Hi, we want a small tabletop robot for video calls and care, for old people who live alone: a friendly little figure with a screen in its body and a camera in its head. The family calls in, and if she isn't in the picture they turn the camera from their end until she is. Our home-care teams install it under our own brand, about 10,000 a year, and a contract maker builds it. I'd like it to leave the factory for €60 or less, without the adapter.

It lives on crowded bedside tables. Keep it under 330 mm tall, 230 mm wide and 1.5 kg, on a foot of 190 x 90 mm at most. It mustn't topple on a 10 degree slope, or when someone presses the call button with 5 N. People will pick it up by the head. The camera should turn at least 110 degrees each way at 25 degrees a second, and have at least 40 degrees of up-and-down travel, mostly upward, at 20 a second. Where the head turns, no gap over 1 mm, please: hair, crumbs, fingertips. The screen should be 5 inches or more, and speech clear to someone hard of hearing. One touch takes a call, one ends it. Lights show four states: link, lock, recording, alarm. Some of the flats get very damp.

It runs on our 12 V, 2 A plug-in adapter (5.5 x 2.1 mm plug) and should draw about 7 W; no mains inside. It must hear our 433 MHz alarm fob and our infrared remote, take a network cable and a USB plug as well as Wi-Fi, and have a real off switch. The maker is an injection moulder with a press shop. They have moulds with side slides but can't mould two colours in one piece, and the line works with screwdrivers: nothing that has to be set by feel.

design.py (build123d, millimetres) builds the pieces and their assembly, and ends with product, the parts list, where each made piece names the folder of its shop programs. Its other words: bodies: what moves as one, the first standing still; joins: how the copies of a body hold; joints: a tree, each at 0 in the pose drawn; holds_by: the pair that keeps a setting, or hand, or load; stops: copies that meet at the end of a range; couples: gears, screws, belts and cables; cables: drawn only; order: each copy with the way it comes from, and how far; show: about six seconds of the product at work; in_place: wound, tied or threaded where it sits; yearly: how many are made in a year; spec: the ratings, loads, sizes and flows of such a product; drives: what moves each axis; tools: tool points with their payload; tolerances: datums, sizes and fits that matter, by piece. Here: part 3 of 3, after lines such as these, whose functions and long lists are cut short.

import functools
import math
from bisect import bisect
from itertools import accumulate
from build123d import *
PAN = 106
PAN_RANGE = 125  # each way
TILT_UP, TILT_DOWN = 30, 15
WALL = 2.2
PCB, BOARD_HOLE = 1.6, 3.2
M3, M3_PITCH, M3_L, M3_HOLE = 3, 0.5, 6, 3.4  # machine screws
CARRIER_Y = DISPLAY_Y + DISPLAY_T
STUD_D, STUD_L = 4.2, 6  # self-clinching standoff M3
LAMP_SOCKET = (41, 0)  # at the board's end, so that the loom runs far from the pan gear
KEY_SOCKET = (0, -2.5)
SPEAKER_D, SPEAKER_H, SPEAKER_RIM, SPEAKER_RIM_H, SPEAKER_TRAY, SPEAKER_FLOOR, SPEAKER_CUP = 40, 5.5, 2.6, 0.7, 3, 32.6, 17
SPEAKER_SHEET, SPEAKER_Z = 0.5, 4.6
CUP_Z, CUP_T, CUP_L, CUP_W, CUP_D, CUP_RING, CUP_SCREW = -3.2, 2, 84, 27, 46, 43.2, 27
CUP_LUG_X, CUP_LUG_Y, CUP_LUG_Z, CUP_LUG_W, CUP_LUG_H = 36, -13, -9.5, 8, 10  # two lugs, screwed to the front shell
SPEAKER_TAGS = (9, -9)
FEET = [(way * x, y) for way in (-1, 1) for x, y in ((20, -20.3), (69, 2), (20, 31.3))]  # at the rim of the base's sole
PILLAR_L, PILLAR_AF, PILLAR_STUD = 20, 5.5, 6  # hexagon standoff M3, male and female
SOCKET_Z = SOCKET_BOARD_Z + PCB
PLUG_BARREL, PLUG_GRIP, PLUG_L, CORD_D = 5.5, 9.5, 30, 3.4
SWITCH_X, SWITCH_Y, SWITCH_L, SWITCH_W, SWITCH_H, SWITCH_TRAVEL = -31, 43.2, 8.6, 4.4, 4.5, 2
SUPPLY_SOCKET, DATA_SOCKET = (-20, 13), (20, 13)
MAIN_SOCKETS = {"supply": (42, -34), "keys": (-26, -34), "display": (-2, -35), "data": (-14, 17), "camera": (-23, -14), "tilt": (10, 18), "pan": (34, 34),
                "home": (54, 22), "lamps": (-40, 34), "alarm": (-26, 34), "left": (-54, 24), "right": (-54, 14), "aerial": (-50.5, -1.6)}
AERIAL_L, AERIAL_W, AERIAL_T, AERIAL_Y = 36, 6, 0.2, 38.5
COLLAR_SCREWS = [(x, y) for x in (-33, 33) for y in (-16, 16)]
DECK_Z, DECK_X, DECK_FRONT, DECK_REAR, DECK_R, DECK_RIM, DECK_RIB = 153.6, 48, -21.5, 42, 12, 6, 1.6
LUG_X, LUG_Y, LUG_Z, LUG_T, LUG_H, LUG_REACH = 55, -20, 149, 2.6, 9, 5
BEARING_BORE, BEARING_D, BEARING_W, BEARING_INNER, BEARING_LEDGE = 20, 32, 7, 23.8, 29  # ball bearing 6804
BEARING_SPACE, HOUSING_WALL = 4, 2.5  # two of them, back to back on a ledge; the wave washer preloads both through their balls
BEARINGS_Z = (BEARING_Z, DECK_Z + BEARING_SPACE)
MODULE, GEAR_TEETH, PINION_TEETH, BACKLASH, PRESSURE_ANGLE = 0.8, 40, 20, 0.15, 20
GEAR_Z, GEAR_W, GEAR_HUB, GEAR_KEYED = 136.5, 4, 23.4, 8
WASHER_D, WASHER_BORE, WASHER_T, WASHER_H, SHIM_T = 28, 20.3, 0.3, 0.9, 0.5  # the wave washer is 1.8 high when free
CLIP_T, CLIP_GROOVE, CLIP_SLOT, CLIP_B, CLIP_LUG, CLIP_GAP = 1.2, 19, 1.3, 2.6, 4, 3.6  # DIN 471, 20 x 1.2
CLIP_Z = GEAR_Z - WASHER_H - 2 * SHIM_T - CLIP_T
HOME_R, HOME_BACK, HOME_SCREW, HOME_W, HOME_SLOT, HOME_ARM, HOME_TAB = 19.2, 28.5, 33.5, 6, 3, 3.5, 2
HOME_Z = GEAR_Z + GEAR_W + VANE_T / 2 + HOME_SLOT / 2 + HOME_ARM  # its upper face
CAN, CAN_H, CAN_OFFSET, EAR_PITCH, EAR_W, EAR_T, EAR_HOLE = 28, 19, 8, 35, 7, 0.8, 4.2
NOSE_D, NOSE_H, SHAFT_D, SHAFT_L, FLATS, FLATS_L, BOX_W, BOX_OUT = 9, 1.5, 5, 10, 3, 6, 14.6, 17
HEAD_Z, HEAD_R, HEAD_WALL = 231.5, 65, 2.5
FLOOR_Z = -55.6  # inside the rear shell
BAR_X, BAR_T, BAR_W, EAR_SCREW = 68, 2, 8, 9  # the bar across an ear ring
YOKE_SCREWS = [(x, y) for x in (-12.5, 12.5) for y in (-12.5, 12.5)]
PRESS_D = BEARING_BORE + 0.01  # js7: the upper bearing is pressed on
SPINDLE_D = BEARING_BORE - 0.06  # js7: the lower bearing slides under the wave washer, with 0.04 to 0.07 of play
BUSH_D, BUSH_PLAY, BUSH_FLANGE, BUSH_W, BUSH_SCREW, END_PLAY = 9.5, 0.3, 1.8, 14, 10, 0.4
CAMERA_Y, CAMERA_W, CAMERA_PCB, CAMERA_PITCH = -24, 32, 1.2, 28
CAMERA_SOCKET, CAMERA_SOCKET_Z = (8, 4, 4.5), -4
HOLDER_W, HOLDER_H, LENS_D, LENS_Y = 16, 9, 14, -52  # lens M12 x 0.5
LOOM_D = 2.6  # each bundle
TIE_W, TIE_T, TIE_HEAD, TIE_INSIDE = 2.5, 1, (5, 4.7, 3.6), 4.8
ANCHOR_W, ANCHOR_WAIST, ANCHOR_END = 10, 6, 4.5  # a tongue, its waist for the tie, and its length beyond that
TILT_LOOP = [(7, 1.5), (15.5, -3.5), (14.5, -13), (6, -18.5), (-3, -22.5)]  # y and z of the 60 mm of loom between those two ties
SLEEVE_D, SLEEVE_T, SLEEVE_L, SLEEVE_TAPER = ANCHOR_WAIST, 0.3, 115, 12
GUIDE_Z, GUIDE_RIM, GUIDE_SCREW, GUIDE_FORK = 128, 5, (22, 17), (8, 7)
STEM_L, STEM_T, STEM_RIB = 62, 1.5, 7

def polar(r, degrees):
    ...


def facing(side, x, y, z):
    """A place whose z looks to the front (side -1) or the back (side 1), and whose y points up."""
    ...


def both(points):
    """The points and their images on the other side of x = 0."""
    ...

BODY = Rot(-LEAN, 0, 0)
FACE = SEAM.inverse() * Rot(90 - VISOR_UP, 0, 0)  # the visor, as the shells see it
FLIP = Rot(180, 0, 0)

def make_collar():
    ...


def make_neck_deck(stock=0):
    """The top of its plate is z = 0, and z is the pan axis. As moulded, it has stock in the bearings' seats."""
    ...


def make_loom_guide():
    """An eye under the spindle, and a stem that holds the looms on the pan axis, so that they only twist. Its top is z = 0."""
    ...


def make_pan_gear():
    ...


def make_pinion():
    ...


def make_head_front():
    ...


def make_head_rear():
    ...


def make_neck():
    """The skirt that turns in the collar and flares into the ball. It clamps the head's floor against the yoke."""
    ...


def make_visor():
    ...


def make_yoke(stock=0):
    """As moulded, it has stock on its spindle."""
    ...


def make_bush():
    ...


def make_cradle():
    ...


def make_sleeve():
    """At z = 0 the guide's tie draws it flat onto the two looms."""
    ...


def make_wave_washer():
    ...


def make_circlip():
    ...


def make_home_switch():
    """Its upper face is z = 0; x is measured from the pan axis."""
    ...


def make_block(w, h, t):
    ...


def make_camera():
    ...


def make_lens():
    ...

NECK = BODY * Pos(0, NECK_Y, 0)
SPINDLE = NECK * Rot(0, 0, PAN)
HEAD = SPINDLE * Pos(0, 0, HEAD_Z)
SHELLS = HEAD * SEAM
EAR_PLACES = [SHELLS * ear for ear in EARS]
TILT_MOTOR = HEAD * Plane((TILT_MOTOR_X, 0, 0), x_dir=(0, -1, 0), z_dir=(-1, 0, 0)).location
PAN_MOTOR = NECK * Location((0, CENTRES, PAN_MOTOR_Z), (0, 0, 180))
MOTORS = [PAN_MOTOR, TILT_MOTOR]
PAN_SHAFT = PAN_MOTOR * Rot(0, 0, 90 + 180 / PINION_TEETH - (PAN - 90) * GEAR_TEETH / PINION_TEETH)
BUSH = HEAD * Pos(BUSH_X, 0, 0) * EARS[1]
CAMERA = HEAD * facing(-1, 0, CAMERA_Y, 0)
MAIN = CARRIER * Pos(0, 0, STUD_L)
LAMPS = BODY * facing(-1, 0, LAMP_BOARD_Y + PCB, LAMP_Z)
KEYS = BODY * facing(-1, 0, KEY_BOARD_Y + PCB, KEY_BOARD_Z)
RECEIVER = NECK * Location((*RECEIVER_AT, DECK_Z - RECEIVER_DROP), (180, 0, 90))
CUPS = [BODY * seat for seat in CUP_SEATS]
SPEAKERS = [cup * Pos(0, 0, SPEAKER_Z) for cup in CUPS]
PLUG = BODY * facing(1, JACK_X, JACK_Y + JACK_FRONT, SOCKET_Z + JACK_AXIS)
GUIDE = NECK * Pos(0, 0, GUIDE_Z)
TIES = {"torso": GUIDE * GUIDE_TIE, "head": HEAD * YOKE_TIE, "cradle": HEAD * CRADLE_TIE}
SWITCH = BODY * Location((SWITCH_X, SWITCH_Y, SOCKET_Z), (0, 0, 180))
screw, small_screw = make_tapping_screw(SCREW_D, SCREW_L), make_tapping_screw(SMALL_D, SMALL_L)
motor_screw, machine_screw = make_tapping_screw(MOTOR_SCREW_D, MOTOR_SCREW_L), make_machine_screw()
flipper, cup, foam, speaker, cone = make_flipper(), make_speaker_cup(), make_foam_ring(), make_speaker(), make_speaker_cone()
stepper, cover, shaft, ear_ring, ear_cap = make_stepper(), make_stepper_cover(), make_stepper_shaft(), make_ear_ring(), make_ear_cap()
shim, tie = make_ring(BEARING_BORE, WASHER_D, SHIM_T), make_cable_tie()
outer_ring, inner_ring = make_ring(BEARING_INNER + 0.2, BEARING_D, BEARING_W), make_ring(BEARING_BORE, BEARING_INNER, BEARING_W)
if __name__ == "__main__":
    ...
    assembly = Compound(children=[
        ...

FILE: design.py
        *[place * foam for place in SPEAKERS],  # Foam ring
        *[place * Pos(x, 0, CUP_Z - CUP_T) * FLIP * screw for place in CUPS for x in (-CUP_SCREW, CUP_SCREW)],  # Cup screw
        *[place * facing(1, x, CUP_LUG_Y + LUG_T, CUP_LUG_Z) * screw for place in CUPS for x in (-CUP_LUG_X, CUP_LUG_X)],  # Flipper screw
        BODY * make_collar(),  # Collar-1
        NECK * Pos(0, 0, DECK_Z) * make_neck_deck(),  # Neck deck-1
        *[NECK * Pos(x, y, DECK_Z - WALL) * FLIP * screw for x, y in COLLAR_SCREWS],  # Collar screw
        *[BODY * facing(1, x, LUG_Y + LUG_T, LUG_Z) * screw for x in (-LUG_X, LUG_X)],  # Deck screw
        NECK * Pos(0, AERIAL_Y, DECK_Z) * make_block(AERIAL_L, AERIAL_W, AERIAL_T),  # Aerial-1
        *[NECK * Pos(0, 0, z) * outer_ring for z in BEARINGS_Z],  # Bearing outer ring
        *[SPINDLE * Pos(0, 0, z) * inner_ring for z in BEARINGS_Z],  # Bearing inner ring
        NECK * Pos(0, 0, HOME_Z) * make_home_switch(),  # Home switch-1
        NECK * Pos(-HOME_SCREW, 0, HOME_Z - HOME_TAB) * FLIP * small_screw,  # Home switch screw-1
        PAN_MOTOR * stepper,  # Stepper-1
        PAN_MOTOR * cover,  # Stepper cover-1
        PAN_SHAFT * shaft,  # Stepper shaft-1
        TILT_MOTOR * stepper,  # Tilt stepper-1
        TILT_MOTOR * cover,  # Tilt stepper cover-1
        TILT_MOTOR * shaft,  # Tilt stepper shaft-1
        *[place * Pos(x, -CAN_OFFSET, -EAR_T) * FLIP * motor_screw for place in MOTORS for x in (-EAR_PITCH / 2, EAR_PITCH / 2)],  # Motor screw
        PAN_SHAFT * Pos(0, 0, SHAFT_L - FLATS_L) * make_pinion(),  # Pinion-1
        SPINDLE * Pos(0, 0, GEAR_Z) * make_pan_gear(),  # Pan gear-1
        SPINDLE * Pos(0, 0, GEAR_Z - SHIM_T - WASHER_H) * make_wave_washer(),  # Wave washer-1
        *[SPINDLE * Pos(0, 0, z) * shim for z in (GEAR_Z - SHIM_T, CLIP_Z + CLIP_T)],  # Shim
        SPINDLE * Location((0, 0, CLIP_Z), (0, 0, 180)) * make_circlip(),  # Circlip-1
        HEAD * make_yoke(),  # Yoke-1
        HEAD * make_neck(),  # Neck-1
        *[HEAD * Pos(x, y, FLOOR_Z - 2 * WALL) * FLIP * screw for x, y in YOKE_SCREWS],  # Yoke screw
        BUSH * make_bush(),  # Bush-1
        *[BUSH * Pos(0, y, BUSH_FLANGE) * small_screw for y in (-BUSH_SCREW, BUSH_SCREW)],  # Bush screw
        HEAD * make_cradle(),  # Cradle-1
        CAMERA * make_camera(),  # Camera-1
        CAMERA * Pos(0, 0, CAMERA_PCB) * make_lens(),  # Lens-1
        *[CAMERA * Pos(0, 0, CAMERA_PCB) * corner * small_screw for corner in GridLocations(CAMERA_PITCH, CAMERA_PITCH, 2, 2)],  # Camera screw
        GUIDE * make_loom_guide(),  # Loom guide-1
        *[GUIDE * Pos(x, y, -WALL) * FLIP * screw for x, y in both([GUIDE_SCREW])],  # Guide screw
        GUIDE * Pos(0, 0, ANCHOR_END - STEM_L) * make_sleeve(),  # Loom sleeve-1
        *[place * tie for place in TIES.values()],  # Cable tie
        SHELLS * make_head_rear(),  # Rear head shell-1
        SHELLS * make_head_front(),  # Front head shell-1
        SHELLS * FACE * make_visor(),  # Visor-1
        *[place * ear_ring for place in EAR_PLACES],  # Ear ring
        *[place * Pos(x, 0, BAR_X + BAR_T) * small_screw for place in EAR_PLACES for x in (-EAR_SCREW, EAR_SCREW)],  # Ear screw
        *[place * ear_cap for place in EAR_PLACES],  # Ear cap
    ])


def spot(place, x=0, y=0, z=0):
    return [round(v, 3) for v in (place * Pos(x, y, z)).position]


def way(place, x=0, y=0, z=0):
    return [round(v, 6) for v in (place * Pos(x, y, z)).position - place.position]


def copies(name, count, first=1):
    return [f"{name}-{k}" for k in range(first, first + count)]


def put(names, direction, travel):
    return {"put": [names] if isinstance(names, str) else names, "from": direction, "travel": travel}


def made(name, material, finish):
    return {name: {"folder": name.lower().replace(" ", "_"), "material": material, "finish": finish}}


def bought(name, what, finish, material, grams, **more):
    return {name: {"bought": what, "finish": finish, "material": material, "grams": grams, **more}}


def standard(what, *names):
    return {name: {"bought": what} for name in names}


def on(body, place, *points):
    return [(body, Vector(spot(place, *point))) for point in points]


def into(socket, lead=8):
    """The straight end of a loom, at its socket on the main board."""
    return on("torso", MAIN, (*MAIN_SOCKETS[socket], PCB + lead), (*MAIN_SOCKETS[socket], PCB))


def tied(body, side):
    """The straight stretch of a loom through the cable tie on that body."""
    return on(body, TIES[body], *[(side * LOOM_D / 2, y, TIE_INSIDE - LOOM_D / 2 - SLEEVE_T * (body == "torso")) for y in (TIE_W, 0, -TIE_W)])


def sleeved(side):
    """A loom's way down the pan axis. It shares the head's turn evenly over the round part of the sleeve, between the yoke's tie and the guide's."""
    low, x = GUIDE_Z - STEM_L, -side * LOOM_D / 2
    top, bottom = low + SLEEVE_L, low + 2 * ANCHOR_END + SLEEVE_TAPER
    return [*tied("head", side), *on("head", SPINDLE, (x, 0, top), (x, 0, top - TIE_W)), *on("torso", NECK * Rot(0, 0, PAN / 2), (x, 0, (top + bottom) / 2)),
            *on("torso", NECK, (x, 0, bottom + TIE_W), (x, 0, bottom)), *tied("torso", -side)]


def loom(d, colours, *runs):
    """Wires of these colours, laid side by side through the stations."""
    bodies, points = zip(*(station for run in runs for station in run))
    legs = [b - a for a, b in zip(points, points[1:])]
    headings = [leg.normalized() for leg in (legs[0], *(a / a.dot(a) + b / b.dot(b) for a, b in zip(legs, legs[1:])), legs[-1])]
    sides = list(accumulate(headings, lambda side, heading: (side - heading * side.dot(heading)).normalized(), initial=Vector(3, 2, 1)))[1:]
    colours = colours.split()
    lay = d / 2 / math.sin(math.pi / len(colours)) if len(colours) > 1 else 0
    wires = []
    for k, colour in enumerate(colours):
        u, v = polar(lay, 360 * k / len(colours))
        through = [[body, [round(c, 2) for c in point + side * u + heading.cross(side) * v], [round(c, 3) for c in heading]] for body, point, heading, side in zip(bodies, points, headings, sides)]
        wires.append({"d": d, "finish": f"{colour} plastic", "through": through})
    return wires


def speaker_steps(k):
    inward = way(CUPS[k - 1], z=-1)
    return [{"put": [f"Flipper-{k}"]}, put(f"Foam ring-{k}", inward, 20), put([f"Speaker-{k}", f"Speaker cone-{k}"], inward, 20),
            put(f"Speaker cup-{k}", inward, 20), put(copies("Cup screw", 2, 2 * k - 1), inward, 15)]


def stepper_parts(name):
    return [f"{name}-1", f"{name} cover-1", f"{name} shaft-1"]


AHEAD, BEHIND, ABOVE, BELOW = way(BODY, y=-1), way(BODY, y=1), way(BODY, z=1), way(BODY, z=-1)
OUTWARD = [way(place, z=1) for place in EAR_PLACES]
WHITE, BLACK, MATT, BLUE, SMOKE = "#f4f1f0 plastic", "#141416 plastic", "#1f2023 plastic", "#2a4584 paint", "#23232a plastic"
STEPPER_WIRES, STEPPER_LEADS = "blue pink yellow orange red", (-BOX_W / 2, 1.5 - CAN_OFFSET - BOX_OUT, -8)
SPEAKER_LEADS = [(*SPEAKER_TAGS, z) for z in (SPEAKER_Z - SPEAKER_TRAY - SPEAKER_SHEET, -10)]
STEPPER = "small geared stepper 5 V, 1:64, can 28 mm, shaft 5 mm"
PAN_STEPPER = f"{STEPPER}, with 100 mm lead and 5-way JST XH plug"
TILT_STEPPER = f"{STEPPER}, with 320 mm fine-stranded lead, marked 80 and 217 mm from the motor, and 5-way JST PH plug"
LOUDSPEAKER = "small loudspeaker 40 x 5.5, 8 ohm, 1 W"
LCD = "TFT LCD display module 5.6 inch, 640 x 480, 5 V 1.8 W, 126.5 x 100 x 5.7"
USB_CAMERA = "USB board camera 32 x 32, 5 V 0.6 W, with M12 lens, 300 mm fine-stranded lead, marked 18, 78 and 215 mm from the camera, and 4-way JST PH plug"
SLIDE_SWITCH = "slide switch SPDT, 8.6 x 4.4, 2 mm travel, lever 4, right angle"

product = {
    "name": "Tabletop care and video-call robot",
    "yearly": 10000,
    "pieces": {
        **made("Front shell", "ABS", WHITE),
        **made("Rear shell", "ABS", WHITE),
        **made("Base", "ABS", BLACK),
        **made("Ballast", "steel DC01", "zinc steel"),
        **made("Chassis", "galvanised steel DX51D", "zinc steel"),
        **made("Switch knob", "ABS", MATT),
        **made("Collar", "ABS", BLACK),
        **made("Flipper", "ABS", MATT),
        **made("Speaker cup", "ABS", MATT),
        **made("Foam ring", "foam", "black foam"),
        **made("Key panel", "PC", BLACK),  # a black that passes the remote's infrared
        **made("Lamp guide", "PC", SMOKE),
        **made("Microphone boot", "silicone", "black rubber"),
        **made("Display gasket", "foam", "black foam"),
        **made("Display cover", "acrylic", "clear"),
        **made("Display carrier", "galvanised steel DX51D", "zinc steel"),
        **made("Main board", "FR4", "green plastic"),
        **made("Socket board", "FR4", "green plastic"),
        **made("Lamp board", "FR4", "green plastic"),
        **made("Key board", "FR4", "green plastic"),
        **made("Neck deck", "PBT-GF30", MATT),  # like the yoke: its bearing seats keep their size in damp air
        **made("Loom guide", "ABS", MATT),
        **made("Pan gear", "acetal (POM)", MATT),  # black, since natural acetal lets the home switch's infrared through
        **made("Pinion", "PA6", "white plastic"),
        **made("Yoke", "PBT-GF30", MATT),

        **made("Bush", "acetal (POM)", "white plastic"),
        **made("Cradle", "ABS", MATT),
        **made("Neck", "ABS", WHITE),
        **made("Rear head shell", "ABS", WHITE),
        **made("Front head shell", "ABS", WHITE),
        **made("Visor", "PC", "dark grey clear"),
        **made("Ear ring", "ABS", BLUE),
        **made("Ear cap", "ABS", WHITE),
        **standard("TAPPING 2.9x9.5", "Shell screw", "Carrier screw", "Cup screw", "Collar screw", "Deck screw", "Yoke screw", "Flipper screw", "Chassis screw", "Ballast screw", "Guide screw"),
        **standard("TAPPING 2.2x6.5", "Key board screw", "Lamp board screw", "Receiver screw", "Home switch screw", "Bush screw", "Camera screw", "Ear screw"),
        **standard("TAPPING 3.5x9.5", "Motor screw"),
        **standard("ISO7045 M3x6", "Base screw", "Main board screw", "Socket board screw"),
        **standard("STANDOFF M3x6", "Standoff"),
        **standard("BEARING 6804", "Bearing outer ring", "Bearing inner ring"),
        **standard("FOOT 10x2", "Foot"),
        **bought("Pillar", "male-female hexagon standoff M3 x 20 + 6, 5.5 across flats, brass", "brass", "brass C360", 4.4,
                 threads=[{"male": True, "d": M3, "pitch": M3_PITCH, "from": [0, 0, 0], "to": [0, 0, -PILLAR_STUD]},
                          {"male": False, "d": M3, "pitch": M3_PITCH, "from": [0, 0, PILLAR_L], "to": [0, 0, PILLAR_L - PILLAR_STUD]}]),
        **bought("Loom sleeve", "expandable braided cable sleeving 6 mm, PET, hot-cut to 115", "black plastic", "PET", 0.4, flexible=True),
        **bought("Cable tie", "cable tie 2.5 x 100, nylon, 80 N", "white plastic", "PA6", 0.3, flexible=True),
        **bought("Wave washer", "wave spring washer 20 x 28 x 0.3, for 20 mm shaft, 40 N", "blackened steel", "spring steel", 0.7, flexible=True),
        **bought("Shim", "shim ring DIN 988 20 x 28 x 0.5", "steel", "steel DC01", 1.2),
        **bought("Circlip", "shaft circlip DIN 471 20 x 1.2, groove 19 x 1.3", "blackened steel", "spring steel", 1.3, flexible=True),
        **bought("Stepper", PAN_STEPPER, "zinc steel", "steel", 38),
        **bought("Stepper cover", PAN_STEPPER, "blue plastic", "PA6", 1),
        **bought("Stepper shaft", PAN_STEPPER, "brass", "brass C360", 2),
        **bought("Tilt stepper", TILT_STEPPER, "zinc steel", "steel", 38),
        **bought("Tilt stepper cover", TILT_STEPPER, "blue plastic", "PA6", 1),
        **bought("Tilt stepper shaft", TILT_STEPPER, "brass", "brass C360", 2),
        **bought("Home switch", "slotted photo interrupter, 3 mm slot, 5 V 20 mA, with fixing tab", "black plastic", "PC", 1.2),
        **bought("Speaker", LOUDSPEAKER, "zinc steel", "steel", 10.3),
        **bought("Speaker cone", LOUDSPEAKER, "black plastic", "PET", 0.3, flexible=True),
        **bought("Display", LCD, "zinc steel", "steel", 90),
        **bought("Display glass", LCD, "#20242e plastic", "glass", 42),
        **bought("Camera", USB_CAMERA, "green plastic", "FR4", 4),
        **bought("Lens", USB_CAMERA, "black plastic", "PC", 8),
        **bought("Microphone", "surface-mount electret microphone, 6 x 2.7, 2 V 0.5 mA", "aluminium", "aluminium", 0.2),
        **bought("Touch pad", "conductive foam contact pad 10 x 7, free height 8, self-adhesive", "grey foam", "foam", 0.1),
        **bought("Shield", "board shield can 32 x 32 x 4, tinplate", "zinc steel", "steel DC01", 2.3),
        **bought("Alarm receiver", "433 MHz superheterodyne receiver module, 5 V 10 mA", "green plastic", "FR4", 4),
        **bought("Alarm aerial", "helical spring aerial 433 MHz, 5.5 x 32, wire 0.8, to solder", "copper", "phosphor bronze", 1.3),
        **bought("Aerial", "self-adhesive flexible aerial 2.4 GHz, 36 x 6, with U.FL lead", "black plastic", "PET", 0.1),
        **bought("Power socket", "DC barrel socket 5.5 x 2.1, for boards, 24 V 2.5 A", "black plastic", "PBT-GF30", 1.5),
        **bought("Power plug", "DC plug 5.5 x 2.1, moulded on the cord of a 12 V 2 A adapter", "black plastic", "PVC", 4),
        **bought("Power switch", SLIDE_SWITCH, "zinc steel", "steel", 0.4),
        **bought("Switch lever", SLIDE_SWITCH, "black plastic", "PA6", 0.05),
    },
    "bodies": {
        "torso": ["Front shell-1"],
        "head": ["Yoke-1", "Neck-1", "Rear head shell-1", "Front head shell-1", "Visor-1", *copies("Ear ring", 2), *copies("Ear cap", 2), *copies("Ear screw", 4), *copies("Yoke screw", 4),
                 *copies("Bearing inner ring", 2), "Pan gear-1", "Wave washer-1", *copies("Shim", 2), "Circlip-1", "Tilt stepper-1", "Tilt stepper cover-1", *copies("Motor screw", 2, 3), "Bush-1",
                 *copies("Bush screw", 2), "Cable tie-2"],
        "cradle": ["Cradle-1", "Tilt stepper shaft-1", "Camera-1", "Lens-1", *copies("Camera screw", 4), "Cable tie-3"],
        "pinion": ["Pinion-1", "Stepper shaft-1"],
        "lever": ["Switch lever-1", "Switch knob-1"],
    },
    "joins": [
        ["Pinion-1", "Stepper shaft-1", "press"],  # the flats carry the torque, and the deck's keeper holds it on
        ["Bearing inner ring-2", "Yoke-1", "press"],
        ["Cable tie-1", "Loom guide-1", "tie"], ["Cable tie-1", "Loom sleeve-1", "tie"], ["Cable tie-2", "Yoke-1", "tie"], ["Cable tie-3", "Cradle-1", "tie"],
        *[[name, "Display carrier-1", "press"] for name in copies("Standoff", 4)],
        *[[f"Ear cap-{k}", f"Ear ring-{k}", "snap"] for k in (1, 2)],
        ["Circlip-1", "Yoke-1", "snap"], ["Microphone boot-1", "Microphone-1", "press"],
        ["Power plug-1", "Power socket-1", "press"],  # the socket's contact spring holds the plug
        ["Visor-1", "Front head shell-1", "glue"], ["Key panel-1", "Front shell-1", "glue"], ["Aerial-1", "Neck deck-1", "glue"],
        ["Display gasket-1", "Display-1", "glue"], ["Display cover-1", "Display gasket-1", "glue"],
        ["Lens-1", "Camera-1", "glue"],
        *[[f"Foam ring-{k}", f"Speaker-{k}", "glue"] for k in (1, 2)],
        *[[name, "Base-1", "glue"] for name in copies("Foot", len(FEET))],
        *[[name, "Key board-1", "glue"] for name in copies("Touch pad", 2)],
        ["Microphone-1", "Key board-1", "solder"], ["Shield-1", "Main board-1", "solder"], ["Alarm aerial-1", "Alarm receiver-1", "solder"],
        ["Power socket-1", "Socket board-1", "solder"], ["Power switch-1", "Socket board-1", "solder"],
    ],
    "joints": [
        {"name": "pan", "type": "hinge", "on": "torso", "moves": "head", "at": spot(NECK, z=DECK_Z + BEARING_SPACE / 2), "axis": ABOVE, "range": [-PAN_RANGE - PAN, PAN_RANGE - PAN]},
        {"name": "tilt", "type": "hinge", "on": "head", "moves": "cradle", "at": spot(HEAD), "axis": way(HEAD, x=-1), "range": [-TILT_DOWN, TILT_UP]},
        {"name": "pan motor", "type": "hinge", "on": "torso", "moves": "pinion", "at": spot(PAN_MOTOR), "axis": ABOVE},
        {"name": "power", "type": "slide", "on": "torso", "moves": "lever", "at": spot(SWITCH, z=SWITCH_W / 2), "axis": [1, 0, 0], "range": [-SWITCH_TRAVEL, 0], "holds_by": ["Switch lever-1", "Power switch-1"]},
    ],
    "stops": [{"joint": "power", "at": at, "between": ["Switch lever-1", "Power switch-1"]} for at in (-SWITCH_TRAVEL, 0)],
    "couples": [{"follows": "pan motor", "drive": "pan", "ratio": -GEAR_TEETH / PINION_TEETH, "between": ["Pinion-1", "Pan gear-1"]}],
    "drives": [  # each stepper gives 0.034 N m at 5 V, and 0.028 behind its Darlington driver; the spur gears pass on 90%
        {"joint": "pan", "by": ["Stepper-1", "Stepper shaft-1"], "rated": 0.05, "peak": 0.05, "speed": 30},
        {"joint": "tilt", "by": ["Tilt stepper-1", "Tilt stepper shaft-1"], "rated": 0.028, "peak": 0.028, "speed": 25},
    ],
    "tools": [{"on": "Lens-1", "at": spot(HEAD, y=LENS_Y), "payload_kg": 0}],
    # Rails: 12 V 2 A from the adapter, through the socket board's fuse and switch transistor, by the supply loom to the main board;
    #   5 V 3 A from the main board's step-down converter: steppers, backlight, camera, amplifier, USB socket, alarm receiver, home switch;
    #   3.3 V, 1.8 V and 1.2 V, 2 A each, from three converters behind it: processor, flash, hub, Wi-Fi module, motion controller, display, lamps, keys; 3 V 0.25 A: audio and clock.
    # Pan and tilt steppers, 0.2 A each: the motion controller, by a Darlington array each (0.5 A a winding), by their own leads: pan to XH socket J11, tilt through the spindle to PH socket J10.
    # Home switch, alarm receiver, keys and infrared receiver: inputs of the motion controller, by their looms. The tilt homes against its stop.
    # Camera, through the spindle, and Wi-Fi module: by USB to the hub, and on to the processor. Display: the flat cable. Network and USB sockets: the data loom.
    # Microphone: by the key loom to the processor. Speakers: the amplifier. The rear switch cuts every rail; there is no brake, stop button or fan.
    "cables": [
        *loom(CORD_D, "black", on("torso", PLUG, (0, 0, PLUG_L), (0, 0, PLUG_L + 15)),  # the adapter's cord
              on("torso", Pos(), (-18, 124, 44), (-44, 148, 45.5), (-70, 154, 41), (-92, 150, 34), (-150, 138, 9), (-210, 130, CORD_D / 2), (-260, 130, CORD_D / 2))),
        *loom(1.5, "red black", on("torso", BODY, (*SUPPLY_SOCKET, SOCKET_Z), (*SUPPLY_SOCKET, SOCKET_Z + 10), (-28, 8, 62), (-38, -3, 61)), into("supply")),
        *loom(3, "grey", on("torso", BODY, (*DATA_SOCKET, SOCKET_Z), (*DATA_SOCKET, SOCKET_Z + 13), (24, 9, 72), (22, 6, 90), (17, 1, 102)), into("data", 9)),  # ten cores in a screen
        *loom(0.3, "orange", on("torso", BODY * Pos(2, CARRIER_Y, 0), (0, 0, 44), (0, STUD_L - 0.2, 44), (0, STUD_L + PCB + 1, 47), (0, STUD_L + PCB + 1, 52)), into("display")[1:]),  # flat, 40 ways
        *loom(0.8, "red green yellow white black blue", on("torso", KEYS, (*KEY_SOCKET, 0), (*KEY_SOCKET, -8)), on("torso", BODY, (14, -15, 35), (27, -9, 47)), into("keys")),
        *loom(0.6, "green yellow red white blue", on("torso", LAMPS, (*LAMP_SOCKET, 0), (*LAMP_SOCKET, -5)), on("torso", BODY, (41, -25.5, 144), (40.5, -17, 138), (40, -9, 130)), into("lamps")),
        # the camera's lead has no jacket, so that it bends and twists lightly: two supply wires, and the USB pair in a spiral screen
        *loom(1.2, "red black grey", on("cradle", CAMERA * Pos(0, CAMERA_SOCKET_Z, -CAMERA_SOCKET[2]), (0, 0, 0), (0, 0, -1.5)), tied("cradle", 0),
              on("head", HEAD, *[(-LOOM_D / 2, y, z) for y, z in TILT_LOOP]), sleeved(1),
              on("torso", BODY, (-0.5, -4, 60), (8, -5, 51), (19, -3, 55), (23, -2, 69)), into("camera", 11)),
        *loom(0.9, STEPPER_WIRES, on("head", TILT_MOTOR, STEPPER_LEADS, (-15, -25, -8)), on("head", HEAD, (32, 24, -26), (19, 22, -23), (12, 7, -19), (5, -4.5, -21)), sleeved(-1),
              on("torso", BODY, (0.5, -1.2, 60), (-7, 0, 54), (-14, -1, 62), (-13, -3, 82), (-11, -4, 101)), into("tilt")),
        *loom(0.9, STEPPER_WIRES, on("torso", PAN_MOTOR, (BOX_W / 2, *STEPPER_LEADS[1:]), (16, -23, -8)), on("torso", BODY, (-28, 33, 119), (-33, 16, 116), (-34, 0, 121)), into("pan")),
        *loom(0.7, "red black white grey", on("torso", NECK, (2 - HOME_BACK, 0, HOME_Z - HOME_SLOT - 2 * HOME_ARM), (-28, 0, 132), (-42, 1, 128), (-52, 0, 117)), into("home")),
        *loom(1, "red black", on("torso", CUPS[1], *SPEAKER_LEADS), on("torso", BODY, (61, -8, 113)), into("left")),
        *loom(1, "red black", on("torso", CUPS[0], *SPEAKER_LEADS), on("torso", BODY, (-56, -8, 112), (-36, -10, 96), (-10, -12, 92), (20, -12, 92), (44, -7, 98)), into("right")),
        *loom(0.8, "red white black", on("torso", RECEIVER, (9, 0, PCB + 6), (9, 0, 14)), on("torso", BODY, (33, -1, 123), (28, -7, 122)), into("alarm")),
        *loom(1.1, "grey", on("torso", NECK, (AERIAL_L / 2 - 10, AERIAL_Y, DECK_Z + 0.8), (12, 42, DECK_Z + 1.2), (15, 46, DECK_Z - 3), (18, 47, 137), (27, 41, 118), (35, 26, 100), (47, 6, 90)),
              into("aerial")),  # coaxial, to the U.FL socket beside the Wi-Fi module
    ],
    "order": [
        {"group": "keys", "steps": [{"put": ["Key board-1"]}, put(["Microphone-1", *copies("Touch pad", 2)], AHEAD, 10), put("Microphone boot-1", AHEAD, 10)]},
        {"group": "carrier", "steps": [{"put": ["Display carrier-1"]}, put(copies("Standoff", 4), AHEAD, 10)]},
        {"group": "main", "steps": [{"put": ["Main board-1"]}, put("Shield-1", BEHIND, 10)]},
        {"group": "screen", "steps": [{"put": ["Display-1", "Display glass-1"]}, put("Display gasket-1", AHEAD, 10), put("Display cover-1", AHEAD, 10)]},
        {"group": "alarm", "steps": [{"put": ["Alarm receiver-1"]}, put("Alarm aerial-1", BELOW, 15)]},
        {"group": "camera", "steps": [{"put": ["Cradle-1"]}, put(["Camera-1", "Lens-1"], way(CAMERA, z=1), 15), put(copies("Camera screw", 4), way(CAMERA, z=1), 35),
                                      {"put": ["Cable tie-3"], "in_place": "tied"}]},
        # the tilt plug goes down the spindle first, then the camera's
        {"group": "yoke", "steps": [{"put": ["Yoke-1"]}, put("@camera", ABOVE, 40), put("Bush-1", OUTWARD[1], 15), put(copies("Bush screw", 2), OUTWARD[1], 10),
                                    put(stepper_parts("Tilt stepper"), OUTWARD[0], 15), put(copies("Motor screw", 2, 3), OUTWARD[0], 30), {"put": ["Cable tie-2"], "in_place": "tied"}]},
        {"group": "face", "steps": [{"put": ["Front head shell-1"]}, put("Visor-1", way(SHELLS * FACE, z=1), 20)]},
        {"group": "head", "steps": [{"put": ["Rear head shell-1"]}, put("@yoke", ABOVE, 165), put("Neck-1", BELOW, 50), put(copies("Yoke screw", 4), BELOW, 55),
                                    put(["Bearing outer ring-2", "Bearing inner ring-2"], BELOW, 40), put("@face", way(SHELLS, z=1), 70),
                                    *[step for k in (1, 2) for step in (put(f"Ear ring-{k}", OUTWARD[k - 1], 12), put(copies("Ear screw", 2, 2 * k - 1), OUTWARD[k - 1], 12), put(f"Ear cap-{k}", OUTWARD[k - 1], 12))]]},
        {"group": "pan drive", "steps": [{"put": stepper_parts("Stepper")}, put("Pinion-1", ABOVE, 10)]},
        {"group": "neck", "steps": [{"put": ["Neck deck-1"]}, put("Aerial-1", ABOVE, 10),
                                    put("Collar-1", ABOVE, 20), put(copies("Collar screw", 4), BELOW, 30), put("@head", ABOVE, 60), put(["Bearing outer ring-1", "Bearing inner ring-1"], BELOW, 30),
                                    put("Pan gear-1", BELOW, 20), put("Shim-1", BELOW, 10), put("Wave washer-1", BELOW, 10), put("Shim-2", BELOW, 10), put("Circlip-1", BELOW, 10),
                                    put("Home switch-1", BELOW, 20), put("Home switch screw-1", BELOW, 20), put("@pan drive", BELOW, 15), put(copies("Motor screw", 2), BELOW, 30),
                                    put("@alarm", BELOW, 40), put(copies("Receiver screw", 2), BELOW, 45),
                                    put("Loom guide-1", BELOW, 30), put(copies("Guide screw", 2), BELOW, 30), put("Loom sleeve-1", BELOW, 120),
                                    {"put": ["Cable tie-1"], "in_place": "tied"}]},  # closed with the head looking straight ahead, and each lead's lowest mark just below the sleeve
        {"group": "right flipper", "steps": speaker_steps(1)},
        {"group": "left flipper", "steps": speaker_steps(2)},
        {"group": "sockets", "steps": [{"put": ["Socket board-1"]}, put("Power socket-1", ABOVE, 10), put(["Power switch-1", "Switch lever-1"], ABOVE, 15), put("Switch knob-1", BEHIND, 10)]},
        {"group": "chassis", "steps": [{"put": ["Chassis-1"]}, put(copies("Pillar", 3), ABOVE, 25), put("@sockets", ABOVE, 10),
                                       put(copies("Socket board screw", 3), ABOVE, 20)]},
        {"group": "stand", "steps": [{"put": ["Base-1"]}, put("Ballast-1", ABOVE, 15), put(copies("Ballast screw", 2), ABOVE, 20), put(copies("Foot", len(FEET)), [0, 0, -1], 5)]},
        {"put": ["Front shell-1"]},
        put("Key panel-1", AHEAD, 10),
        put(["@keys"], BEHIND, 50), put(copies("Key board screw", 2), BEHIND, 50),
        put("Lamp guide-1", BEHIND, 50), put("Lamp board-1", BEHIND, 50), put(copies("Lamp board screw", 2), BEHIND, 50),
        put("@screen", BEHIND, 50), put("@carrier", BEHIND, 50), put(copies("Carrier screw", 4), BEHIND, 50),
        put("@main", BEHIND, 40), put(copies("Main board screw", 4), BEHIND, 40),
        put("@neck", BEHIND, 90), put(copies("Deck screw", 2), BEHIND, 100),
        put("@right flipper", BEHIND, 45), put("@left flipper", BEHIND, 45), put(copies("Flipper screw", 4), BEHIND, 60),
        put("@chassis", BEHIND, 45), put(copies("Chassis screw", 2), BEHIND, 80),
        put("Rear shell-1", BEHIND, 100), put(copies("Shell screw", 6), BEHIND, 90),  # every loom is plugged in before the back goes on
        put("@stand", BELOW, 15), put(copies("Base screw", 4), BELOW, 30),
        put("Power plug-1", BEHIND, 30),
    ],
    "show": [
        {"light": True, "seconds": 0.5},
        {"move": {"pan": -PAN, "tilt": 20}, "seconds": 1.5},
        {"move": {"tilt": -TILT_DOWN}, "seconds": 0.7},
        {"move": {"pan": -PAN - 70, "tilt": TILT_UP}, "seconds": 1.2},
        {"move": {"pan": 0, "tilt": 0}, "seconds": 2.1},
    ],
    "tolerances": {
        "Yoke": {"features": [{"at": [0, d / 2, z + BEARING_W / 2 - HEAD_Z], "size": "js7"} for d, z in zip((SPINDLE_D, PRESS_D), BEARINGS_Z)]},
        "Neck deck": {"features": [{"at": [0, BEARING_D / 2, z + BEARING_W / 2 - DECK_Z], "size": "H7"} for z in BEARINGS_Z]},
    },
    "spec": {"grams": 1350, "volts": 12, "watts": 7},
}
